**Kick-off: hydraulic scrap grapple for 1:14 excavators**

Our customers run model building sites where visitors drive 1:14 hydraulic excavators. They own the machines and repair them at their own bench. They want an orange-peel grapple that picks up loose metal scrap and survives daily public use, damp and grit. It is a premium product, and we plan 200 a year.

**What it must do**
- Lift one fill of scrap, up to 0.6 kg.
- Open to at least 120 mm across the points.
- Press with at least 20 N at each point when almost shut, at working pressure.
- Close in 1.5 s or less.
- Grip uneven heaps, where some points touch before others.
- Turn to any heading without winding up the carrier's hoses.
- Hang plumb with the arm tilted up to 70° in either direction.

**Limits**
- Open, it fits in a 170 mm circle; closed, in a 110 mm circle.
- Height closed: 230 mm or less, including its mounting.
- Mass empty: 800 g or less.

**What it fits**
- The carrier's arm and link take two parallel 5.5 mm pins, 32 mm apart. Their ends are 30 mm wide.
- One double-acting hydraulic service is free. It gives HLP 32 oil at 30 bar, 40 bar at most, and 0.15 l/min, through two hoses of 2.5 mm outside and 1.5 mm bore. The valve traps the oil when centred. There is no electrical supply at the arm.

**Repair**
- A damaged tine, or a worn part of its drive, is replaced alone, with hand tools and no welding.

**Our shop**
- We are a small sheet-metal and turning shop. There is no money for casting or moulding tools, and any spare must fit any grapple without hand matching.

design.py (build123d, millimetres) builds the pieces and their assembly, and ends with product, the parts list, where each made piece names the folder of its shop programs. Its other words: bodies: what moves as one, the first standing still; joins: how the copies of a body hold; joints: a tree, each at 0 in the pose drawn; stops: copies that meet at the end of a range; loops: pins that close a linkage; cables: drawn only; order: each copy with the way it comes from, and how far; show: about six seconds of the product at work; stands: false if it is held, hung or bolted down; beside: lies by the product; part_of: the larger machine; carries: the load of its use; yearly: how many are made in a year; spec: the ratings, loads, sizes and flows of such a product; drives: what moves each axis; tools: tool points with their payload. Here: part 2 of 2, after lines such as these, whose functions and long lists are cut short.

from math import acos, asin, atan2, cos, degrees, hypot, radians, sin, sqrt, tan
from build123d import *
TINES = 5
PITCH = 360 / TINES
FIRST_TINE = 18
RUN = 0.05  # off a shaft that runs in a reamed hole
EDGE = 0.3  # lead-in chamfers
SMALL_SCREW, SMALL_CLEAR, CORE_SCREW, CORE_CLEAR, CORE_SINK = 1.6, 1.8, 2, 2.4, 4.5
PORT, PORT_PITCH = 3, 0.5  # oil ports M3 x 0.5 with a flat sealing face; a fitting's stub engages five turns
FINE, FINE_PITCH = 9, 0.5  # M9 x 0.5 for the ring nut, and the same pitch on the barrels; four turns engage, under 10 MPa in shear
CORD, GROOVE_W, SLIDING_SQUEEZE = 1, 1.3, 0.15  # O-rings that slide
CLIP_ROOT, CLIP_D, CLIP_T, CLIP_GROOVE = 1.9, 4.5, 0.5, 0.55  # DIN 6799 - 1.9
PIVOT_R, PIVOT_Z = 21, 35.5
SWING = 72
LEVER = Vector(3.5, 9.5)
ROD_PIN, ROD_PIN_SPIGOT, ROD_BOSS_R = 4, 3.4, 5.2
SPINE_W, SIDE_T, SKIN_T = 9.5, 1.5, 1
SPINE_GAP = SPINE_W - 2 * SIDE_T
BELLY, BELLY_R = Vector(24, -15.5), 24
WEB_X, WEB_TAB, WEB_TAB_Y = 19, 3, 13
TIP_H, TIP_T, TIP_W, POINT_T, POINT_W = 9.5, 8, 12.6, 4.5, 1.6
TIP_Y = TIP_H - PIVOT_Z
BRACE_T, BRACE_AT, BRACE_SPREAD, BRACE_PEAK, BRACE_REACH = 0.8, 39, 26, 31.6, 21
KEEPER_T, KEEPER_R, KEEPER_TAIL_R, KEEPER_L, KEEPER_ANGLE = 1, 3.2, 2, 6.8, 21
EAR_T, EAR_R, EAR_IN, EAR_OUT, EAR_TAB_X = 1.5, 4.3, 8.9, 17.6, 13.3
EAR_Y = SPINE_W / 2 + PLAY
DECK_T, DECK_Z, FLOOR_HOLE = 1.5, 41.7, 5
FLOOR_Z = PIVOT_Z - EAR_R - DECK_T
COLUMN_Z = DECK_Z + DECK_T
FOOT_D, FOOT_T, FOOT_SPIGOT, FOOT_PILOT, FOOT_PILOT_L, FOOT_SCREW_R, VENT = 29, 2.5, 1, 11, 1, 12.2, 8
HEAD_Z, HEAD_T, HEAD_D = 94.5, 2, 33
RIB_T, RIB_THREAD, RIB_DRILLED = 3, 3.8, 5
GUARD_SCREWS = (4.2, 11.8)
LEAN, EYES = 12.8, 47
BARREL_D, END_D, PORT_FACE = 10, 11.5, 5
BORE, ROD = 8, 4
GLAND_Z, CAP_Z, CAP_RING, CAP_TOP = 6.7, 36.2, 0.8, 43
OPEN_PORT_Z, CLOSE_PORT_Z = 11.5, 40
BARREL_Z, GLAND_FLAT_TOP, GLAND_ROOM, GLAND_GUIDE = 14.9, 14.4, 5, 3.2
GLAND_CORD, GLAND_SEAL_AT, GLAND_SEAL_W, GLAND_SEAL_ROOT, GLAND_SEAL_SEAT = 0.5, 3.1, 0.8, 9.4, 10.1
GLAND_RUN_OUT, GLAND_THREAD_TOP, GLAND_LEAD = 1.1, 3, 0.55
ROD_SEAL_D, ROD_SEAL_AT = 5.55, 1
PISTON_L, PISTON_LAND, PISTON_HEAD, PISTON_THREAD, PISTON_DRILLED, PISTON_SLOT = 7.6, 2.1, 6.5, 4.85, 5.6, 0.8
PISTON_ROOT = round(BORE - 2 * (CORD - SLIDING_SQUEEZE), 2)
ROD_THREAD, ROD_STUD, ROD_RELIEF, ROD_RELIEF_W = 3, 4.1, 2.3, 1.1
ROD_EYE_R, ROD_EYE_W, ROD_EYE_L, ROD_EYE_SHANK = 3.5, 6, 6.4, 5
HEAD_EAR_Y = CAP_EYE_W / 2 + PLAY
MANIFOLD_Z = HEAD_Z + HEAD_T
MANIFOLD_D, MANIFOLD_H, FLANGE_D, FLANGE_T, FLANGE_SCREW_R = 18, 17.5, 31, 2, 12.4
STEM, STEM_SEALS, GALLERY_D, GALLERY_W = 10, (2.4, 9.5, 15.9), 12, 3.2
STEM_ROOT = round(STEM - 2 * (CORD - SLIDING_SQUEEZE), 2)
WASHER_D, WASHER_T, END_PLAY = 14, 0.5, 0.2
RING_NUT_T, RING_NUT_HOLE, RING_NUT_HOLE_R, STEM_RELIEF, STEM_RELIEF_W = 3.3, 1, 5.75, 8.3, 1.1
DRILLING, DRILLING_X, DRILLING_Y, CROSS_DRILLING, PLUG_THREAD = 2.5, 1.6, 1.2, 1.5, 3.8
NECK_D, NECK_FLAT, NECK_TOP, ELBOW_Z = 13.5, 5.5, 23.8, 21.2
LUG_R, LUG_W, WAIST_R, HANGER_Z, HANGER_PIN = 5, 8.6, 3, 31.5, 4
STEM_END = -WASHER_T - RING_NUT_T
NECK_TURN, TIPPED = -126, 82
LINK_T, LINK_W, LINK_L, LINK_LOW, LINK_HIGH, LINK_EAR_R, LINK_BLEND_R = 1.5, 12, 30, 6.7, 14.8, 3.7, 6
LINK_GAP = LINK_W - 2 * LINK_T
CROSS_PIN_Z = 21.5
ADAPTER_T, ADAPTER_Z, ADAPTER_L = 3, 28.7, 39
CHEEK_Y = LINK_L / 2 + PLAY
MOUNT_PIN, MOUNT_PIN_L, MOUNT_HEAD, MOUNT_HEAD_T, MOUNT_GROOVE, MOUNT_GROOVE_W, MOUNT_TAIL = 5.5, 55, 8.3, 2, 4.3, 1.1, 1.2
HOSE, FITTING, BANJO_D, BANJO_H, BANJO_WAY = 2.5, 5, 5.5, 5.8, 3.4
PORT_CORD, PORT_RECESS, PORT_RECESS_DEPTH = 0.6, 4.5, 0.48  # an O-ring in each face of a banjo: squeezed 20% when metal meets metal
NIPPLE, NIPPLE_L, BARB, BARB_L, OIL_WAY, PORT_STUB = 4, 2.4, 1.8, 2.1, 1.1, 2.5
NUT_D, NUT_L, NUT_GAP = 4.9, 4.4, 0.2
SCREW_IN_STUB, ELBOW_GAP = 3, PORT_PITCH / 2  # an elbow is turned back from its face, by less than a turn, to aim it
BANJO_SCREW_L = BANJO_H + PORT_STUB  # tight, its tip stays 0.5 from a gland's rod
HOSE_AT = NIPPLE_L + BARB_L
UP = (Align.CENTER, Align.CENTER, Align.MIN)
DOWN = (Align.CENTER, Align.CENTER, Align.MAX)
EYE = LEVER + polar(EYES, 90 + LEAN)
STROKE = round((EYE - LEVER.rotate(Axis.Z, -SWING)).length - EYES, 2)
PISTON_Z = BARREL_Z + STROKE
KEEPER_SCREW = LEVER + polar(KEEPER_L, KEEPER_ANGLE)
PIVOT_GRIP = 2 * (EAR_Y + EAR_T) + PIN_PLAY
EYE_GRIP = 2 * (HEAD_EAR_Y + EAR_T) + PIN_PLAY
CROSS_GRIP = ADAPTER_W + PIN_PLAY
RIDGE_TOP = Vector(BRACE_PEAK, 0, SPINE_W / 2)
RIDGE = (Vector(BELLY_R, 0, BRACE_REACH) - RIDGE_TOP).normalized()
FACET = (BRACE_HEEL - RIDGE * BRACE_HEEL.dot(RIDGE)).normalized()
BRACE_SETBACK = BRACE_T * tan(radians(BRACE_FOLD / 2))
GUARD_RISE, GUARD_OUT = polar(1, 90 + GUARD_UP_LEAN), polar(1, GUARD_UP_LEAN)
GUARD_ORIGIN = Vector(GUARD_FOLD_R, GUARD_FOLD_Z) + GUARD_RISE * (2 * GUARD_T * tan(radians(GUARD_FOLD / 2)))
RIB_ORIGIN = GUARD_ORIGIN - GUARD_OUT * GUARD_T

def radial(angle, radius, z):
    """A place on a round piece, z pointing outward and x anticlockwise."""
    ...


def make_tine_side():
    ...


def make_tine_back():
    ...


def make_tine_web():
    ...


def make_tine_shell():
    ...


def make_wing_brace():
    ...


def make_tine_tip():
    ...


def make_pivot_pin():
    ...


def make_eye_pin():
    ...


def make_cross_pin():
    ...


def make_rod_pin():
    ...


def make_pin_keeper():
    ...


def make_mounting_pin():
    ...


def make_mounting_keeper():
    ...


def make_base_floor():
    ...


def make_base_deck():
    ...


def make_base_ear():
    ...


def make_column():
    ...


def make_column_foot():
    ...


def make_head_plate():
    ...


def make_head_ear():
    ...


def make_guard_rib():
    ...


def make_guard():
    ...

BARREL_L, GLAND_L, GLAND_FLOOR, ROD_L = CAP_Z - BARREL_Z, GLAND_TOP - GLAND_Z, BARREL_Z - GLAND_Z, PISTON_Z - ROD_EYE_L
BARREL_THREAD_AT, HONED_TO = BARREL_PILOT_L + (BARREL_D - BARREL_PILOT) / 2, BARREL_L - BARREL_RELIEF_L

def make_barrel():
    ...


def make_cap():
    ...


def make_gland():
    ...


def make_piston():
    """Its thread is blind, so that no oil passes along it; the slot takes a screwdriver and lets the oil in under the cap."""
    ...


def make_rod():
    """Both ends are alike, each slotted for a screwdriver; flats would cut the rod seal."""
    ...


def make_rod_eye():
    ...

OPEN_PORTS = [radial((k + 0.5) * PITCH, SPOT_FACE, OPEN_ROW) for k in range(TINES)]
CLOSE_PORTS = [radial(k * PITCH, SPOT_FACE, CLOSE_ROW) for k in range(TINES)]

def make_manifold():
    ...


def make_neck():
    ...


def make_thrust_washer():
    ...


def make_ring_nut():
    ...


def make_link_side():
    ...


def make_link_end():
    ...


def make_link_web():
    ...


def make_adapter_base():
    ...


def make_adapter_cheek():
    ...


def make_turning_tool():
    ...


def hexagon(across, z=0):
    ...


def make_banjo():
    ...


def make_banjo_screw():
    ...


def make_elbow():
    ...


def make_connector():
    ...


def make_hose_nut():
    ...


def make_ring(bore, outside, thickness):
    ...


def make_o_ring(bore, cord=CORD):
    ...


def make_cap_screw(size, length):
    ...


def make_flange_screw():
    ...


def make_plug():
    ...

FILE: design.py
def make_hanger_screw():
    with BuildPart() as screw:
        Cylinder(3.5, 2, align=UP)
        fillet(screw.edges().sort_by(Axis.Z)[-1], 0.6)
        Cylinder((HANGER_PIN - RUN) / 2, LINK_W, align=DOWN)
        Cylinder(1.5, LINK_W + 5, align=DOWN)
        extrude(hexagon(3, 2), -1.4, mode=Mode.SUBTRACT)
    return screw.part


def make_locknut():
    with BuildPart() as nut:
        Cylinder(2.6, 4, align=UP)
        chamfer(nut.edges().sort_by(Axis.Z)[-1], 0.4)
        extrude(hexagon(5.5), 2.4)
        Hole(1.5)
    return nut.part


def make_clip():
    with BuildPart() as clip:
        with BuildSketch():
            Circle(CLIP_D / 2)
            Circle(CLIP_ROOT / 2, mode=Mode.SUBTRACT)
            Polygon((0, -0.75), (CLIP_D / 2, -1), (CLIP_D / 2, 1), (0, 0.75), align=None, mode=Mode.SUBTRACT)
        extrude(amount=CLIP_T)
    return clip.part


# ================================================================ places
STATIONS = [Rot(0, 0, FIRST_TINE + k * PITCH) for k in range(TINES)]
CORE = STATIONS[0]
UPRIGHT, FLIP = Rot(90, 0, 0), Rot(180, 0, 0)
PIVOTS = [station * Pos(PIVOT_R, 0, PIVOT_Z) * UPRIGHT for station in STATIONS]
BAYS = [station * Rot(0, 0, PITCH / 2) * UPRIGHT for station in STATIONS]
RAMS = [pivot * Pos(LEVER) * Rot(0, 0, LEAN) * Rot(-90, 0, 0) for pivot in PIVOTS]
MANIFOLD = CORE * Pos(0, 0, MANIFOLD_Z)
NECK = Pos(0, 0, MANIFOLD_Z) * Rot(0, 0, NECK_TURN)
LINK = NECK * Pos(0, 0, HANGER_Z) * Rot(-TIPPED, 0, 0)
HANGER = LINK * Plane.YZ.location
CROSS = LINK * Pos(0, 0, CROSS_PIN_Z) * UPRIGHT

BRACE_IN = RIDGE.cross(FACET)
BRACE = Plane(RIDGE_TOP + FACET * BRACE_SETBACK - BRACE_IN * BRACE_T, x_dir=RIDGE, z_dir=BRACE_IN)
BRACE = Plane(*[Vector(v.X, -v.Y, v.Z) for v in (BRACE.origin, RIDGE, BRACE_IN)]).location
BRACES = [Pos(BELLY) * Rot(0, 0, BRACE_AT) * side * BRACE for side in (Location(), FLIP)]
GUARD = Plane(GUARD_ORIGIN, x_dir=(0, 0, -1), z_dir=-GUARD_OUT).location
GUARD_SEATS = [bay * GUARD * Pos(0, -at, 0) * FLIP for bay in BAYS for at in GUARD_SCREWS]

PIVOT_PINS = [pivot * Pos(0, 0, EAR_Y + EAR_T) * FLIP for pivot in PIVOTS]
EYE_PINS = [pivot * Pos(EYE) * Pos(0, 0, HEAD_EAR_Y + EAR_T) * FLIP for pivot in PIVOTS]
# Each clip's gap faces away from where it is pushed on: the pivots' from below, the others from outside.
CLIPS = [pin * Pos(0, 0, grip) * Rot(0, 0, gap) for pins, grip, gap in
         ((PIVOT_PINS, PIVOT_GRIP, -90), (EYE_PINS, EYE_GRIP, 180), ([CROSS, CROSS * FLIP], CROSS_GRIP / 2, 180)) for pin in pins]

# Port faces, z outward and x along the hose: caps, glands, the manifold's two rows, then the neck.
RAM_PORTS = [ram * radial(0, PORT_FACE, z) * Rot(0, 0, 90) for z in (CLOSE_PORT_Z, OPEN_PORT_Z) for ram in RAMS]
BANJO_PORTS = RAM_PORTS + [MANIFOLD * port for port in CLOSE_PORTS + OPEN_PORTS]
ELBOW_PORTS = [NECK * Plane((side * NECK_FLAT, side * DRILLING_Y, ELBOW_Z), x_dir=(0, -1, 0), z_dir=(side, 0, 0)).location for side in (1, -1)]
PORTS = BANJO_PORTS + ELBOW_PORTS
NIPPLES = [port * Pos(root) * Plane.YZ.location for ports, root in
           ((BANJO_PORTS, (BANJO_D / 2, 0, BANJO_WAY)), (ELBOW_PORTS, (FITTING / 2, 0, ELBOW_GAP + FITTING / 2))) for port in ports]
SLOT_TURNS = [70, 20, 100, 95, 135, 40, 110, 10, 85, 160, 30, 80, 120, 0, 145, 60, 15, 110, 125, 40]  # as the screws come tight


def lying(x, y, heading, radius, slope):
    """A round part on the floor, its z along the heading and falling by slope."""
    return Pos(x, y, radius * cos(radians(slope))) * Rot(0, 0, heading) * Rot(0, 90 + slope, 0)


MOUNT_PIN_SLOPE = degrees(atan2((MOUNT_HEAD - MOUNT_PIN + RUN) / 2, MOUNT_PIN_L - EDGE))
LOOSE_PINS = [lying(x, y, heading, MOUNT_HEAD / 2, MOUNT_PIN_SLOPE) for x, y, heading in ((-52, -151.3, 81), (-36, -99, 261))]
LOOSE_CONNECTORS = [lying(x, y, heading, FITTING / 2, 0) * Rot(0, 0, 30) for x, y, heading in ((-9.4, -118.8, 279), (-2.4, -119.3, 272))]
LOOSE_SCREWS = [lying(x, y, 224, 1.5, 8.2) * FLIP for x, y in ((19, -138), (22.6, -138.9))]
LOOSE_NUTS = [Pos(x, y, NUT_L) * FLIP for x, y in ((-22.1, -121), (-21.4, -130))]
LOOSE_KEEPERS = [Pos(x, y) * Rot(0, 0, heading) for x, y, heading in ((17.3, -116, 265), (31.1, -116.3, 260))]
LOOSE_TOOL = Pos(0, -168)
LOOSE_RINGS = [Pos(x, y, CORD / 2) for x, y in ((-15.1, -145.3), (-9.6, -146.5), (-15.6, -151.9), (-9.6, -151.9))]

if __name__ == "__main__":
    side, back, web, shell, brace, tip = make_tine_side(), make_tine_back(), make_tine_web(), make_tine_shell(), make_wing_brace(), make_tine_tip()
    pivot_pin, eye_pin, rod_pin, keeper, clip = make_pivot_pin(), make_eye_pin(), make_rod_pin(), make_pin_keeper(), make_clip()
    base_ear, head_ear, rib, guard = make_base_ear(), make_head_ear(), make_guard_rib(), make_guard()
    barrel, cap, gland, piston, rod, rod_eye = make_barrel(), make_cap(), make_gland(), make_piston(), make_rod(), make_rod_eye()
    cheek, link_side, link_end, washer = make_adapter_cheek(), make_link_side(), make_link_end(), make_thrust_washer()
    banjo, banjo_screw, elbow, connector, hose_nut = make_banjo(), make_banjo_screw(), make_elbow(), make_connector(), make_hose_nut()
    port_seal, gland_seal, plug, flange_screw = make_o_ring(PORT, PORT_CORD), make_o_ring(GLAND_SEAL_ROOT, GLAND_CORD), make_plug(), make_flange_screw()
    piston_seal, rod_seal, stem_seal, spare_seal = map(make_o_ring, (PISTON_ROOT, ROD, STEM_ROOT, PORT))
    keeper_screw, guard_screw, mounting_screw = (make_cap_screw(SMALL_SCREW, length) for length in (KEEPER_T + SIDE_T, 4, KEEPER_T + ADAPTER_T))
    core_screw, mounting_pin, mounting_keeper = make_cap_screw(CORE_SCREW, 4), make_mounting_pin(), make_mounting_keeper()

    assembly = Compound(children=[
        LINK * Pos(0, 0, ADAPTER_Z) * make_adapter_base(),  # Adapter base-1
        *[CROSS * Pos(0, 0, z) * cheek for z in (CHEEK_Y, -CHEEK_Y - ADAPTER_T)],  # Adapter cheek
        CROSS * make_cross_pin(),  # Cross pin-1
        *[HANGER * Pos(0, 0, z) * link_side for z in (-LINK_W / 2, LINK_GAP / 2)],  # Link side
        *[CROSS * Pos(0, 0, z) * link_end for z in (LINK_L / 2 - LINK_T, -LINK_L / 2)],  # Link end
        LINK * Pos(0, 0, LINK_LOW) * make_link_web(),  # Link web-1
        HANGER * Pos(0, 0, LINK_W / 2) * make_hanger_screw(),  # Hanger screw-1
        HANGER * FLIP * Pos(0, 0, LINK_W / 2) * make_ring(3.2, 7, WASHER_T),  # Hanger washer-1
        HANGER * FLIP * Pos(0, 0, LINK_W / 2 + WASHER_T) * make_locknut(),  # Hanger nut-1

        NECK * make_neck(),  # Neck-1
        *[NECK * Pos(0, 0, z) * stem_seal for z in STEM_SEALS],  # Stem seal
        *[NECK * Pos(s * DRILLING_X, s * DRILLING_Y, STEM_END) * FLIP * plug for s in (1, -1)],  # Stem plug
        NECK * Pos(0, 0, STEM_END) * make_ring_nut(),  # Ring nut-1
        *[MANIFOLD * Pos(0, 0, z) * washer for z in (MANIFOLD_H, -WASHER_T)],  # Thrust washer
        MANIFOLD * make_manifold(),  # Manifold-1
        *[at * Pos(FLANGE_SCREW_R, 0, MANIFOLD_Z + FLANGE_T) * flange_screw for at in STATIONS],  # Flange screw

        CORE * Pos(0, 0, HEAD_Z) * make_head_plate(),  # Head plate-1
        *[at * Pos(EYE.X, EYE.Y, z) * head_ear for at in PIVOTS for z in (HEAD_EAR_Y, -HEAD_EAR_Y - EAR_T)],  # Head ear
        CORE * Pos(0, 0, COLUMN_Z + FOOT_T) * make_column(),  # Column-1
        CORE * Pos(0, 0, COLUMN_Z) * make_column_foot(),  # Column foot-1
        *[at * Pos(RIB_ORIGIN.X, RIB_ORIGIN.Y, -RIB_T / 2) * rib for at in BAYS],  # Guard rib
        *[at * GUARD * guard for at in BAYS],  # Guard
        *[at * guard_screw for at in GUARD_SEATS],  # Guard screw
        CORE * Pos(0, 0, DECK_Z) * make_base_deck(),  # Base deck-1
        CORE * Pos(0, 0, FLOOR_Z) * make_base_floor(),  # Base floor-1
        *[at * Pos(0, 0, z) * base_ear for at in PIVOTS for z in (EAR_Y, -EAR_Y - EAR_T)],  # Base ear
        *[at * Pos(FOOT_SCREW_R, 0, DECK_Z) * FLIP * core_screw for at in STATIONS],  # Core screw

        *[at * Pos(0, 0, z) * side for at in PIVOTS for z in (-SPINE_W / 2, SPINE_GAP / 2)],  # Tine side
        *[at * back for at in PIVOTS],  # Tine back
        *[at * Pos(WEB_X, WEB_TAB_Y) * Rot(0, 90, 0) * web for at in PIVOTS],  # Tine web
        *[at * Pos(BELLY) * shell for at in PIVOTS],  # Tine shell
        *[at * wing * brace for at in PIVOTS for wing in BRACES],  # Wing brace
        *[at * Pos(BELLY.X + BELLY_R - SKIN_T, -PIVOT_Z) * Rot(0, 90, 0) * tip for at in PIVOTS],  # Tine tip
        *[at * pivot_pin for at in PIVOT_PINS],  # Pivot pin
        *[at * eye_pin for at in EYE_PINS],  # Eye pin
        *[at * clip for at in CLIPS],  # Clip
        *[at * Pos(LEVER.X, LEVER.Y, -SPINE_W / 2) * rod_pin for at in PIVOTS],  # Rod pin
        *[at * Pos(LEVER.X, LEVER.Y, -SPINE_W / 2 - KEEPER_T) * Rot(0, 0, KEEPER_ANGLE) * keeper for at in PIVOTS],  # Pin keeper
        *[at * Pos(KEEPER_SCREW.X, KEEPER_SCREW.Y, -SPINE_W / 2 - KEEPER_T) * FLIP * keeper_screw for at in PIVOTS],  # Keeper screw

        *[at * Pos(0, 0, BARREL_Z) * barrel for at in RAMS],  # Barrel
        *[at * Pos(0, 0, CAP_Z) * cap for at in RAMS],  # Cap
        *[at * Pos(0, 0, GLAND_Z) * gland for at in RAMS],  # Gland
        *[at * Pos(0, 0, BARREL_Z + GLAND_SEAL_AT + GLAND_SEAL_W / 2) * gland_seal for at in RAMS],  # Gland seal
        *[at * Pos(0, 0, GLAND_Z + ROD_SEAL_AT + GROOVE_W / 2) * rod_seal for at in RAMS],  # Rod seal
        *[at * Pos(0, 0, ROD_EYE_L) * rod for at in RAMS],  # Rod
        *[at * UPRIGHT * Pos(0, 0, -ROD_EYE_W / 2) * rod_eye for at in RAMS],  # Rod eye
        *[at * Pos(0, 0, PISTON_Z) * piston for at in RAMS],  # Piston
        *[at * Pos(0, 0, PISTON_Z + PISTON_LAND + GROOVE_W / 2) * piston_seal for at in RAMS],  # Piston seal

        *[at * banjo for at in BANJO_PORTS],  # Banjo
        *[at * Pos(0, 0, BANJO_H) * Rot(0, 0, turn) * banjo_screw for at, turn in zip(BANJO_PORTS, SLOT_TURNS)],  # Banjo screw
        *[at * Pos(0, 0, ELBOW_GAP) * elbow for at in ELBOW_PORTS],  # Elbow
        *[at * Pos(0, 0, z) * port_seal for z in (PORT_RECESS_DEPTH / 2, BANJO_H - PORT_RECESS_DEPTH / 2) for at in BANJO_PORTS],  # Port seal
        *[at * Pos(0, 0, NUT_GAP) * hose_nut for at in NIPPLES],  # Hose nut

        *[at * hose_nut for at in LOOSE_NUTS],  # Hose nut
        *[at * mounting_pin for at in LOOSE_PINS],  # Mounting pin
        *[at * mounting_keeper for at in LOOSE_KEEPERS],  # Mounting keeper
        *[at * mounting_screw for at in LOOSE_SCREWS],  # Mounting screw
        *[at * connector for at in LOOSE_CONNECTORS],  # Connector
        *[at * spare_seal for at in LOOSE_RINGS],  # Connector seal
        LOOSE_TOOL * make_turning_tool(),  # Turning tool-1
    ])


# ================================================================ product
SHEET, BAR, ALUMINIUM, BRASS, BRONZE = "stainless steel 304", "stainless steel 303", "aluminium 6061-T6", "brass C360", "phosphor bronze"
GREY, BLACK, ANODISED, BRIGHT = "#80827f paint", "#1c1c1f paint", "black anodised", "stainless steel"
PRESSURE, PEAK_PRESSURE = 30, 40  # bar
PUSH = round(PRESSURE / 10 * 3.1416 * BORE**2 / 4)  # N
PEAK_PUSH = round(PUSH * PEAK_PRESSURE / PRESSURE)
PEAK_GRIP = round(PEAK_PUSH * LEVER.length / hypot(BELLY.X + BELLY_R, PIVOT_Z))  # N at a tip
PITCH_STOPS = (-85, 94)
PAYLOAD = 0.6  # kg, one fill of scrap, shared by the tines
NUMBERS = range(1, TINES + 1)


def point(place, x=0, y=0, z=0):
    return [round(v, 3) for v in (place * Pos(x, y, z)).position]


def way(place, x=0, y=0, z=1):
    return [round(v, 5) for v in ((place * Pos(x, y, z)).position - place.position).normalized()]


def copies(name, last, first=1):
    return [f"{name}-{n}" for n in range(first, last + 1)]


def pair(name, n):
    return copies(name, 2 * n, 2 * n - 1)


def thread(male, size, pitch, start, end):
    return {"male": male, "d": size, "pitch": pitch, "from": start, "to": end}


def made(names, material, finish, *threads):
    return {name: {"folder": name.lower().replace(" ", "_"), "material": material, "finish": finish, **({"threads": list(threads)} if threads else {})}
            for name in names.split(", ")}


def fitting(name, grams, *threads, finish="nickel"):
    return {"bought": name, "material": "brass", "finish": finish, "grams": grams, "threads": list(threads)}


def nipple_thread(size, way):
    return thread(True, NIPPLE, 0.5, [size / 2, 0, way], [size / 2 + NIPPLE_L, 0, way])


def o_ring(bore, cord=CORD):
    return {"bought": f"ORING {bore}x{cord}", "material": "rubber NBR", "finish": "black rubber"}


def banjo_set(n):
    return [f"Port seal-{n}", f"Banjo-{n}", f"Port seal-{n + len(BANJO_PORTS)}", f"Banjo screw-{n}", f"Hose nut-{n}"]


def put(names, source=None, travel=20):
    return {"put": [names] if isinstance(names, str) else names, **({"from": source, "travel": travel} if source else {})}


def group(name, *steps):
    return {"group": name, "steps": list(steps)}


STUB_THREAD = thread(True, PORT, PORT_PITCH, [0, 0, 0], [0, 0, -SCREW_IN_STUB])
pieces = {
    **made("Adapter base, Adapter cheek, Link side, Link end, Link web, Guard, Base deck, Base floor, Base ear", SHEET, GREY),
    **made("Tine side, Tine back, Tine web, Tine shell, Wing brace, Tine tip", SHEET, GREY),
    **made("Head plate, Head ear, Column, Column foot, Guard rib, Cap", SHEET, BLACK),
    **made("Rod pin, Pin keeper, Mounting keeper, Turning tool", SHEET, BRIGHT),
    **made("Cross pin, Pivot pin, Mounting pin", BAR, BRIGHT),
    **made("Manifold", ALUMINIUM, ANODISED),
    **made("Neck", BRASS, BLACK, thread(True, FINE, FINE_PITCH, [0, 0, -WASHER_T - STEM_RELIEF_W], [0, 0, STEM_END])),
    **made("Ring nut", BAR, BRIGHT, thread(False, FINE, FINE_PITCH, [0, 0, 0], [0, 0, RING_NUT_T])),
    **made("Thrust washer", BRONZE, "bronze"),
    **made("Eye pin", BRONZE, BLACK),
    **made("Barrel", SHEET, BRIGHT, thread(True, BARREL_D, FINE_PITCH, [0, 0, BARREL_THREAD_AT], [0, 0, GLAND_SEAL_AT])),
    **made("Gland", BRASS, BLACK, thread(False, BARREL_D, FINE_PITCH, [0, 0, GLAND_FLOOR + GLAND_THREAD_TOP], [0, 0, GLAND_FLOOR + GLAND_RUN_OUT])),
    **made("Piston", BRASS, "brass", thread(False, ROD_THREAD, 0.5, [0, 0, 0], [0, 0, PISTON_THREAD])),
    **made("Rod", BAR, BRIGHT, thread(True, ROD_THREAD, 0.5, [0, 0, -ROD_RELIEF_W], [0, 0, -ROD_STUD]),
           thread(True, ROD_THREAD, 0.5, [0, 0, ROD_L + ROD_RELIEF_W], [0, 0, ROD_L + ROD_STUD])),
    **made("Rod eye", "nickel silver", "nickel", thread(False, ROD_THREAD, 0.5, [0, ROD_EYE_L, ROD_EYE_W / 2], [0, ROD_PIN / 2, ROD_EYE_W / 2])),
    "Banjo": fitting("miniature hydraulic banjo ring M3, recessed for two O-rings, for hose 2.5 x 1.5, 40 bar", 0.9, nipple_thread(BANJO_D, BANJO_WAY)),
    "Banjo screw": fitting("slotted hollow banjo screw M3, 40 bar", 0.6, thread(True, PORT, PORT_PITCH, [0, 0, -FITTING + 0.5], [0, 0, -BANJO_SCREW_L])),
    "Elbow": fitting("miniature hydraulic elbow M3 for hose 2.5 x 1.5, 40 bar", 1.4, nipple_thread(FITTING, FITTING / 2), STUB_THREAD),
    "Connector": fitting("miniature straight hose connector M3 for hose 2.5 x 1.5, 40 bar", 0.9, STUB_THREAD,
                         thread(True, NIPPLE, 0.5, [0, 0, FITTING / 2], [0, 0, FITTING / 2 + NIPPLE_L])),
    "Hose nut": fitting("knurled hose nut M4 x 0.5 for hose 2.5 x 1.5", 0.3, thread(False, NIPPLE, 0.5, [0, 0, 0], [0, 0, NIPPLE_L + 0.6]), finish="brass"),
    "Port seal": o_ring(PORT, PORT_CORD), "Piston seal": o_ring(PISTON_ROOT), "Rod seal": o_ring(ROD), "Gland seal": o_ring(GLAND_SEAL_ROOT, GLAND_CORD),
    "Stem seal": o_ring(STEM_ROOT), "Connector seal": o_ring(PORT),
    "Hanger screw": {"bought": "low-head socket shoulder screw 4 x 12, M3", "material": "stainless steel", "finish": BRIGHT, "grams": 2,
                     "threads": [thread(True, 3, 0.5, [0, 0, -LINK_W], [0, 0, -LINK_W - 5])]},
    **{name: {"bought": size, "material": "stainless steel", "finish": BRIGHT} for name, size in {
        "Hanger washer": "ISO7089 M3", "Hanger nut": "ISO10511 M3", "Clip": "DIN6799 1.9", "Stem plug": "ISO4026 M3x3",
        "Keeper screw": "ISO4762 M1.6x2.5", "Guard screw": "ISO4762 M1.6x4",
        "Mounting screw": "ISO4762 M1.6x4", "Core screw": "ISO4762 M2x4", "Flange screw": "ISO10642 M2x4"}.items()},
}

LOOSE = [*[copy for name in ("Mounting pin", "Mounting keeper", "Mounting screw", "Connector") for copy in copies(name, 2)],
         *copies("Connector seal", 4), *copies("Hose nut", len(PORTS) + 2, len(PORTS) + 1), "Turning tool-1"]
bodies = {
    "core": ["Column-1", "Column foot-1", "Head plate-1", "Base deck-1", "Base floor-1", "Manifold-1",
             *[copy for name in ("Head ear", "Base ear", "Guard screw", "Clip") for copy in copies(name, 2 * TINES)],
             *[copy for name in ("Guard rib", "Guard", "Core screw", "Flange screw", "Pivot pin", "Eye pin") for copy in copies(name, TINES)],
             *[copy for n in range(len(RAM_PORTS), len(BANJO_PORTS)) for copy in banjo_set(n + 1)]],
    "adapter": ["Adapter base-1", *copies("Adapter cheek", 2), "Cross pin-1", *pair("Clip", TINES + 1)],
    "link": [*copies("Link side", 2), *copies("Link end", 2), "Link web-1", "Hanger screw-1", "Hanger washer-1", "Hanger nut-1"],
    "neck": ["Neck-1", "Ring nut-1", *copies("Stem seal", 3), *copies("Stem plug", 2), *copies("Elbow", 2), *copies("Thrust washer", 2),
             *copies("Hose nut", len(PORTS), len(PORTS) - 1)],
}
# All welds are pulsed laser seams with 308L wire. Pins are greased.
# A cylinder's two ports are timed to its thread: every gland gets its flats while screwed home on a master stub, and every cap is welded on
# with its port face against a fence while the barrel is screwed home in the matching master bush. So any gland lines up on any barrel.
# The stem's plugs and the two elbows are set in anaerobic hydraulic sealant, which seals and locks an elbow at any heading:
# about 0.4 N m, against 0.07 from a 10 N pull across its hose. Banjo screws are tightened to 0.25 N m, metal on metal.
joins = [["Column foot-1", "Column-1", "weld"], ["Head plate-1", "Column-1", "weld"],
         *[[stub, "Neck-1", "glue"] for stub in copies("Stem plug", 2) + copies("Elbow", 2)],
         *[[cheek, "Adapter base-1", "weld"] for cheek in copies("Adapter cheek", 2)],
         *[[part, side, "weld"] for side in copies("Link side", 2) for part in ("Link web-1", *copies("Link end", 2))]]
joints = [
    {"name": "swivel", "type": "hinge", "on": "core", "moves": "neck", "at": point(NECK), "axis": [0, 0, 1], "holds_by": ["Stem seal-2", "Manifold-1"]},
    {"name": "hanger", "type": "hinge", "on": "neck", "moves": "link", "at": point(HANGER), "axis": way(HANGER), "range": [0, 2 * TIPPED], "holds_by": "load"},
    {"name": "pitch", "type": "hinge", "on": "link", "moves": "adapter", "at": point(CROSS), "axis": way(CROSS, z=-1), "range": list(PITCH_STOPS),
     "after": {"hanger": TIPPED}, "holds_by": "load"},
]
stops = [{"joint": "hanger", "at": 0, "between": ["Link end-2", "Manifold-1"]}, {"joint": "hanger", "at": 2 * TIPPED, "between": ["Link end-1", "Manifold-1"]},
         *[{"joint": "pitch", "at": at, "between": ["Adapter base-1", other]} for at, other in zip(PITCH_STOPS, ("Hanger nut-1", "Link side-2"))]]
loops, drives = [], []
ABOVE, BELOW = [0, 0, 1], [0, 0, -1]
order = [
    group("base", put("Base floor-1"), *[put(ear, ABOVE) for ear in copies("Base ear", 2 * TINES)], put("Base deck-1", ABOVE)),
    group("column", put("Head plate-1"), put("Column-1", BELOW), put(copies("Head ear", 2 * TINES), BELOW, 60), put("Column foot-1", BELOW),
          *[put(f"Guard rib-{n}", way(bay, 1, 0, 0)) for n, bay in zip(NUMBERS, BAYS)]),
    put("@column"), put("@base", BELOW), put(copies("Core screw", TINES), BELOW),
]

for n, pivot, ram in zip(NUMBERS, PIVOTS, RAMS):
    sides, braces = pair("Tine side", n), pair("Wing brace", n)
    bodies[f"tine {n}"] = [*sides, *braces, *[f"{name}-{n}" for name in ("Tine back", "Tine web", "Tine shell", "Tine tip", "Rod pin", "Pin keeper", "Keeper screw")]]
    bodies[f"cylinder {n}"] = [*[f"{name}-{n}" for name in ("Barrel", "Cap", "Gland", "Gland seal", "Rod seal")], *banjo_set(n), *banjo_set(n + TINES)]
    bodies[f"rod {n}"] = [f"{name}-{n}" for name in ("Rod", "Rod eye", "Piston", "Piston seal")]
    joins += [[f"{name}-{n}", side, "weld"] for name in ("Tine back", "Tine web", "Tine shell", "Tine tip") for side in sides]
    joins += [[brace, other, "weld"] for brace, side in zip(braces, sides[::-1]) for other in (side, f"Tine shell-{n}")]
    joins += [[ear, plate, "weld"] for ear in pair("Base ear", n) for plate in ("Base floor-1", "Base deck-1")]
    joins += [[ear, other, "weld"] for ear in pair("Head ear", n) for other in ("Head plate-1", "Column-1")]
    joins += [[f"Tine tip-{n}", f"Tine shell-{n}", "weld"], [f"Guard rib-{n}", "Column-1", "weld"], [f"Pin keeper-{n}", f"Rod pin-{n}", "weld"],
              [f"Cap-{n}", f"Barrel-{n}", "weld"]]
    near, far, outward, rising, falling = way(pivot), way(pivot, z=-1), way(pivot, 1, 0, 0), way(ram), way(ram, z=-1)
    joints += [
        {"name": f"tine {n}", "type": "hinge", "on": "core", "moves": f"tine {n}", "at": point(pivot), "axis": far, "range": [0, SWING]},
        {"name": f"cylinder {n}", "type": "hinge", "on": "core", "moves": f"cylinder {n}", "at": point(ram, z=EYES), "axis": near},
        {"name": f"rod {n}", "type": "slide", "on": f"cylinder {n}", "moves": f"rod {n}", "at": point(ram, z=PISTON_Z), "axis": falling, "range": [0, STROKE]},
    ]
    loops += [{"between": [f"rod {n}", f"tine {n}"], "at": point(ram), "axis": near}]
    stops += [{"joint": f"rod {n}", "at": at, "between": [f"Piston-{n}", f"{end}-{n}"]} for at, end in ((0, "Cap"), (STROKE, "Gland"))]
    # Rated as it closes; opening, on the rod's side, it gives three quarters of this
    drives += [{"joint": f"rod {n}", "by": [f"Barrel-{n}", f"Piston-{n}"], "rated": PUSH, "peak": PEAK_PUSH, "speed": 10, "brake": False}]
    order += [
        group(f"tine {n}", put(sides[0]), put(f"Tine web-{n}", near), put(f"Tine back-{n}", near), put(sides[1], near),
              put(f"Tine shell-{n}", way(pivot, -1, -2, 0), 50), put(braces[0], way(pivot, 1, 1, 1)), put(braces[1], way(pivot, 1, 1, -1)), put(f"Tine tip-{n}", BELOW)),
        group(f"rod pin {n}", put(f"Rod pin-{n}"), put(f"Pin keeper-{n}", far)),
        # The rod is driven home in its eye by the slot in its free end; the eye's flats then hold it while the piston is tightened by its own slot.
        group(f"rod {n}", put(f"Rod eye-{n}"), put(f"Rod-{n}", rising)),
        group(f"plunger {n}", put(f"Gland-{n}"), put(f"Rod seal-{n}", falling), put(f"@rod {n}", falling, 30),
              put(f"Piston-{n}", rising), put(f"Piston seal-{n}", rising)),
        group(f"cylinder {n}", put(f"Barrel-{n}"), put(f"Cap-{n}", rising), put(f"Gland seal-{n}", falling), put(f"@plunger {n}", falling, 30)),
        {"put": [f"@cylinder {n}"], "path": [[7 * v for v in falling], [30 * v for v in outward]]}, put(f"Eye pin-{n}", near, 40), put(f"Clip-{n + TINES}", outward),
    ]

# Each pivot pin comes in over the station of the tine that is fitted next; the last passes under the first tine's shell.
for n, pivot in zip(NUMBERS[::-1], PIVOTS[::-1]):
    order += [put(f"@tine {n}", way(pivot, 2, -1, 0), 30), put(f"Pivot pin-{n}", way(pivot), 40), put(f"Clip-{n}", BELOW, 30)]
for n, pivot in zip(NUMBERS, PIVOTS):
    order += [put(f"@rod pin {n}", way(pivot, z=-1)), put(f"Keeper screw-{n}", way(pivot, z=-1))]

# The elbows are screwed in first: over the manifold their nipples have no room to turn.
# Each hose nut is slid on its hose and tightened when the hose goes on, after the fittings
elbows = [put(f"Elbow-{n}", way(port)) for n, port in enumerate(ELBOW_PORTS, 1)]
order += [
    group("swivel", put("Neck-1"), put(copies("Stem plug", 2), BELOW), *elbows, put("Thrust washer-1", BELOW, 25),
          *[put(seal, BELOW, 25) for seal in copies("Stem seal", 3)[::-1]], put("Manifold-1", BELOW, 25), put("Thrust washer-2", BELOW), put("Ring nut-1", BELOW)),
    put("@swivel", ABOVE),
    # The neck is turned to let the key past its elbows.
    *[{"put": [f"Flange screw-{n}"], "path": [[0, 0, 6], point(station, 40)]} for n, station in zip(NUMBERS, STATIONS)],
    *[put(f"Hose nut-{len(BANJO_PORTS) + n}", way(port, 1, 0, 0)) for n, port in enumerate(ELBOW_PORTS, 1)],
]
for n, (port, nipple) in enumerate(zip(BANJO_PORTS, NIPPLES), 1):
    inner_seal, ring, outer_seal, screw, nut = banjo_set(n)
    order += [group(f"banjo {n}", put(ring), put(nut, way(nipple)), put(outer_seal, way(port)), put(screw, way(port)), put(inner_seal, way(port, z=-1))),
              put(f"@banjo {n}", way(port))]
for n, seat in zip(NUMBERS, GUARD_SEATS[::2]):
    order += [put(f"Guard-{n}", way(seat)), put(pair("Guard screw", n), way(seat))]
order += [
    group("link", put("Link side-1"), put(["Link web-1", *copies("Link end", 2)], way(HANGER)), put("Link side-2", way(HANGER))),
    put("@link", way(LINK)), put("Hanger screw-1", way(HANGER)), put("Hanger washer-1", way(HANGER, z=-1)), put("Hanger nut-1", way(HANGER, z=-1)),
    group("adapter", put("Adapter base-1"), put(copies("Adapter cheek", 2), way(LINK))),
    put("@adapter", way(LINK)), put("Cross pin-1", way(CROSS), 45), put(pair("Clip", TINES + 1), way(CLIPS[-1], -1, 0, 0), 6),
    put(LOOSE, ABOVE),
]


def hose_end(body, nipple, sense):
    return [body, point(nipple, z=HOSE_AT), way(nipple, z=sense)]


# Supply: HLP 32 oil at 30 bar (40 at most), 0.15 l/min, from one section of the carrier's valve; there are no electrics.
# Closing: Elbow-2, the stem's upper gallery, five short hoses, the caps. Opening: Elbow-1, the lower gallery, five long hoses, the glands.
# The centred valve traps the oil and holds the load; the carrier's failsafe centres it and stops the pump.
SHORT_HOSE = [((17.8, -4.6, 105), (0.55, 0.45, -0.7))]
LONG_HOSE = [((18.6, 4, 98.6), (0.62, 0.25, -0.74)), ((22.8, 4.3, 86), (0.24, -0.08, -0.97)), ((26, 1.7, 74), (0.24, -0.3, -0.92))]
FEED_HOSES = [[((8.4, -27, 19.2), (0, -1, -0.13)), ((8.4, -75, 11), (0, -1, -0.22)), ((8.4, -130, -7.9), (0, -1, -0.5)), ((8.4, -199, -54), (0, -1, -0.8))],
              [((-8.4, -37, 19.6), (0, -1, -0.08)), ((-8.4, -87, 12.7), (0, -1, -0.23)), ((-8.4, -145, -7.7), (0, -1, -0.5)), ((-8.4, -218, -55.5), (0, -1, -0.8))]]
routes = [[hose_end("neck", nipple, 1), *[["neck", point(NECK, *at), way(NECK, *along)] for at, along in run]] for nipple, run in zip(NIPPLES[-2:], FEED_HOSES)]
for k, station in enumerate(STATIONS):
    for row, run in enumerate((SHORT_HOSE, LONG_HOSE)):
        routes += [[hose_end("core", NIPPLES[(row + 2) * TINES + (k - 1) % TINES], 1), *[["core", point(station, *at), way(station, *along)] for at, along in run],
                    hose_end(f"cylinder {k + 1}", NIPPLES[row * TINES + k], -1)]]


def scene(seconds, stroke=0, swivel=0, hanger=0, pitch=0):
    return {"move": {**{f"rod {n}": stroke for n in NUMBERS}, "swivel": swivel, "hanger": hanger, "pitch": pitch}, "seconds": seconds}

product = {
    "name": "Five-tine hydraulic scrap grapple, 1:14",
    "yearly": 200,
    "part_of": "1:14 hydraulic model excavator",
    "stands": False,  # at work it hangs from the carrier's arm; put away open, it stands on its tips
    "beside": LOOSE,
    "pieces": pieces, "bodies": bodies, "joins": joins, "joints": joints, "loops": loops, "stops": stops, "drives": drives, "order": order,
    "tools": [{"on": f"Tine tip-{n}", "at": point(pivot, BELLY.X + BELLY_R, -PIVOT_Z), "payload_kg": PAYLOAD / TINES} for n, pivot in zip(NUMBERS, PIVOTS)],
    "cables": [{"d": HOSE, "finish": "black plastic", "through": route} for route in routes],
    # The swivel has no drive: the grapple is turned with its tool, the pump stopped, to suit the pile before it grips, and its seals keep it there.
    "show": [scene(0.8, hanger=TIPPED), scene(0.7, 0, PITCH, TIPPED), scene(1.3, STROKE, PITCH, TIPPED), scene(0.7, STROKE, PITCH, TIPPED, 35),
             scene(0.8, STROKE, PITCH, TIPPED, -20), scene(1.2, 0, PITCH, TIPPED), scene(0.6, hanger=TIPPED), scene(0.6)],
    "carries": [{"on": copies("Tine shell", TINES), "newtons": 10 * PAYLOAD}],
    "spec": {
        "grams": 630,
        "work": [{"drive": "rod 1", "by": "fluid", "out": "tine 1", "travel": SWING, "newtons": 600, "rated": PUSH}],
        "loads": [{"in": "Barrel-1", "bar": PEAK_PRESSURE}, {"in": "Manifold-1", "bar": PEAK_PRESSURE},
                  {"on": "Tine tip-1", "newtons": PEAK_GRIP, "way": way(PIVOTS[0], 3, 4, 0), "at": point(PIVOTS[0], BELLY.X + BELLY_R, TIP_Y - TIP_H / 2)}],
        "flows": [{"of": "oil", "bar": PRESSURE, "in": point(feed, z=-FITTING / 2), "out": point(branch, z=-BANJO_D / 2), "bore": 1}
                  for feed, branch in ((NIPPLES[-1], NIPPLES[2 * TINES]), (NIPPLES[-2], NIPPLES[3 * TINES]))],
    },
}
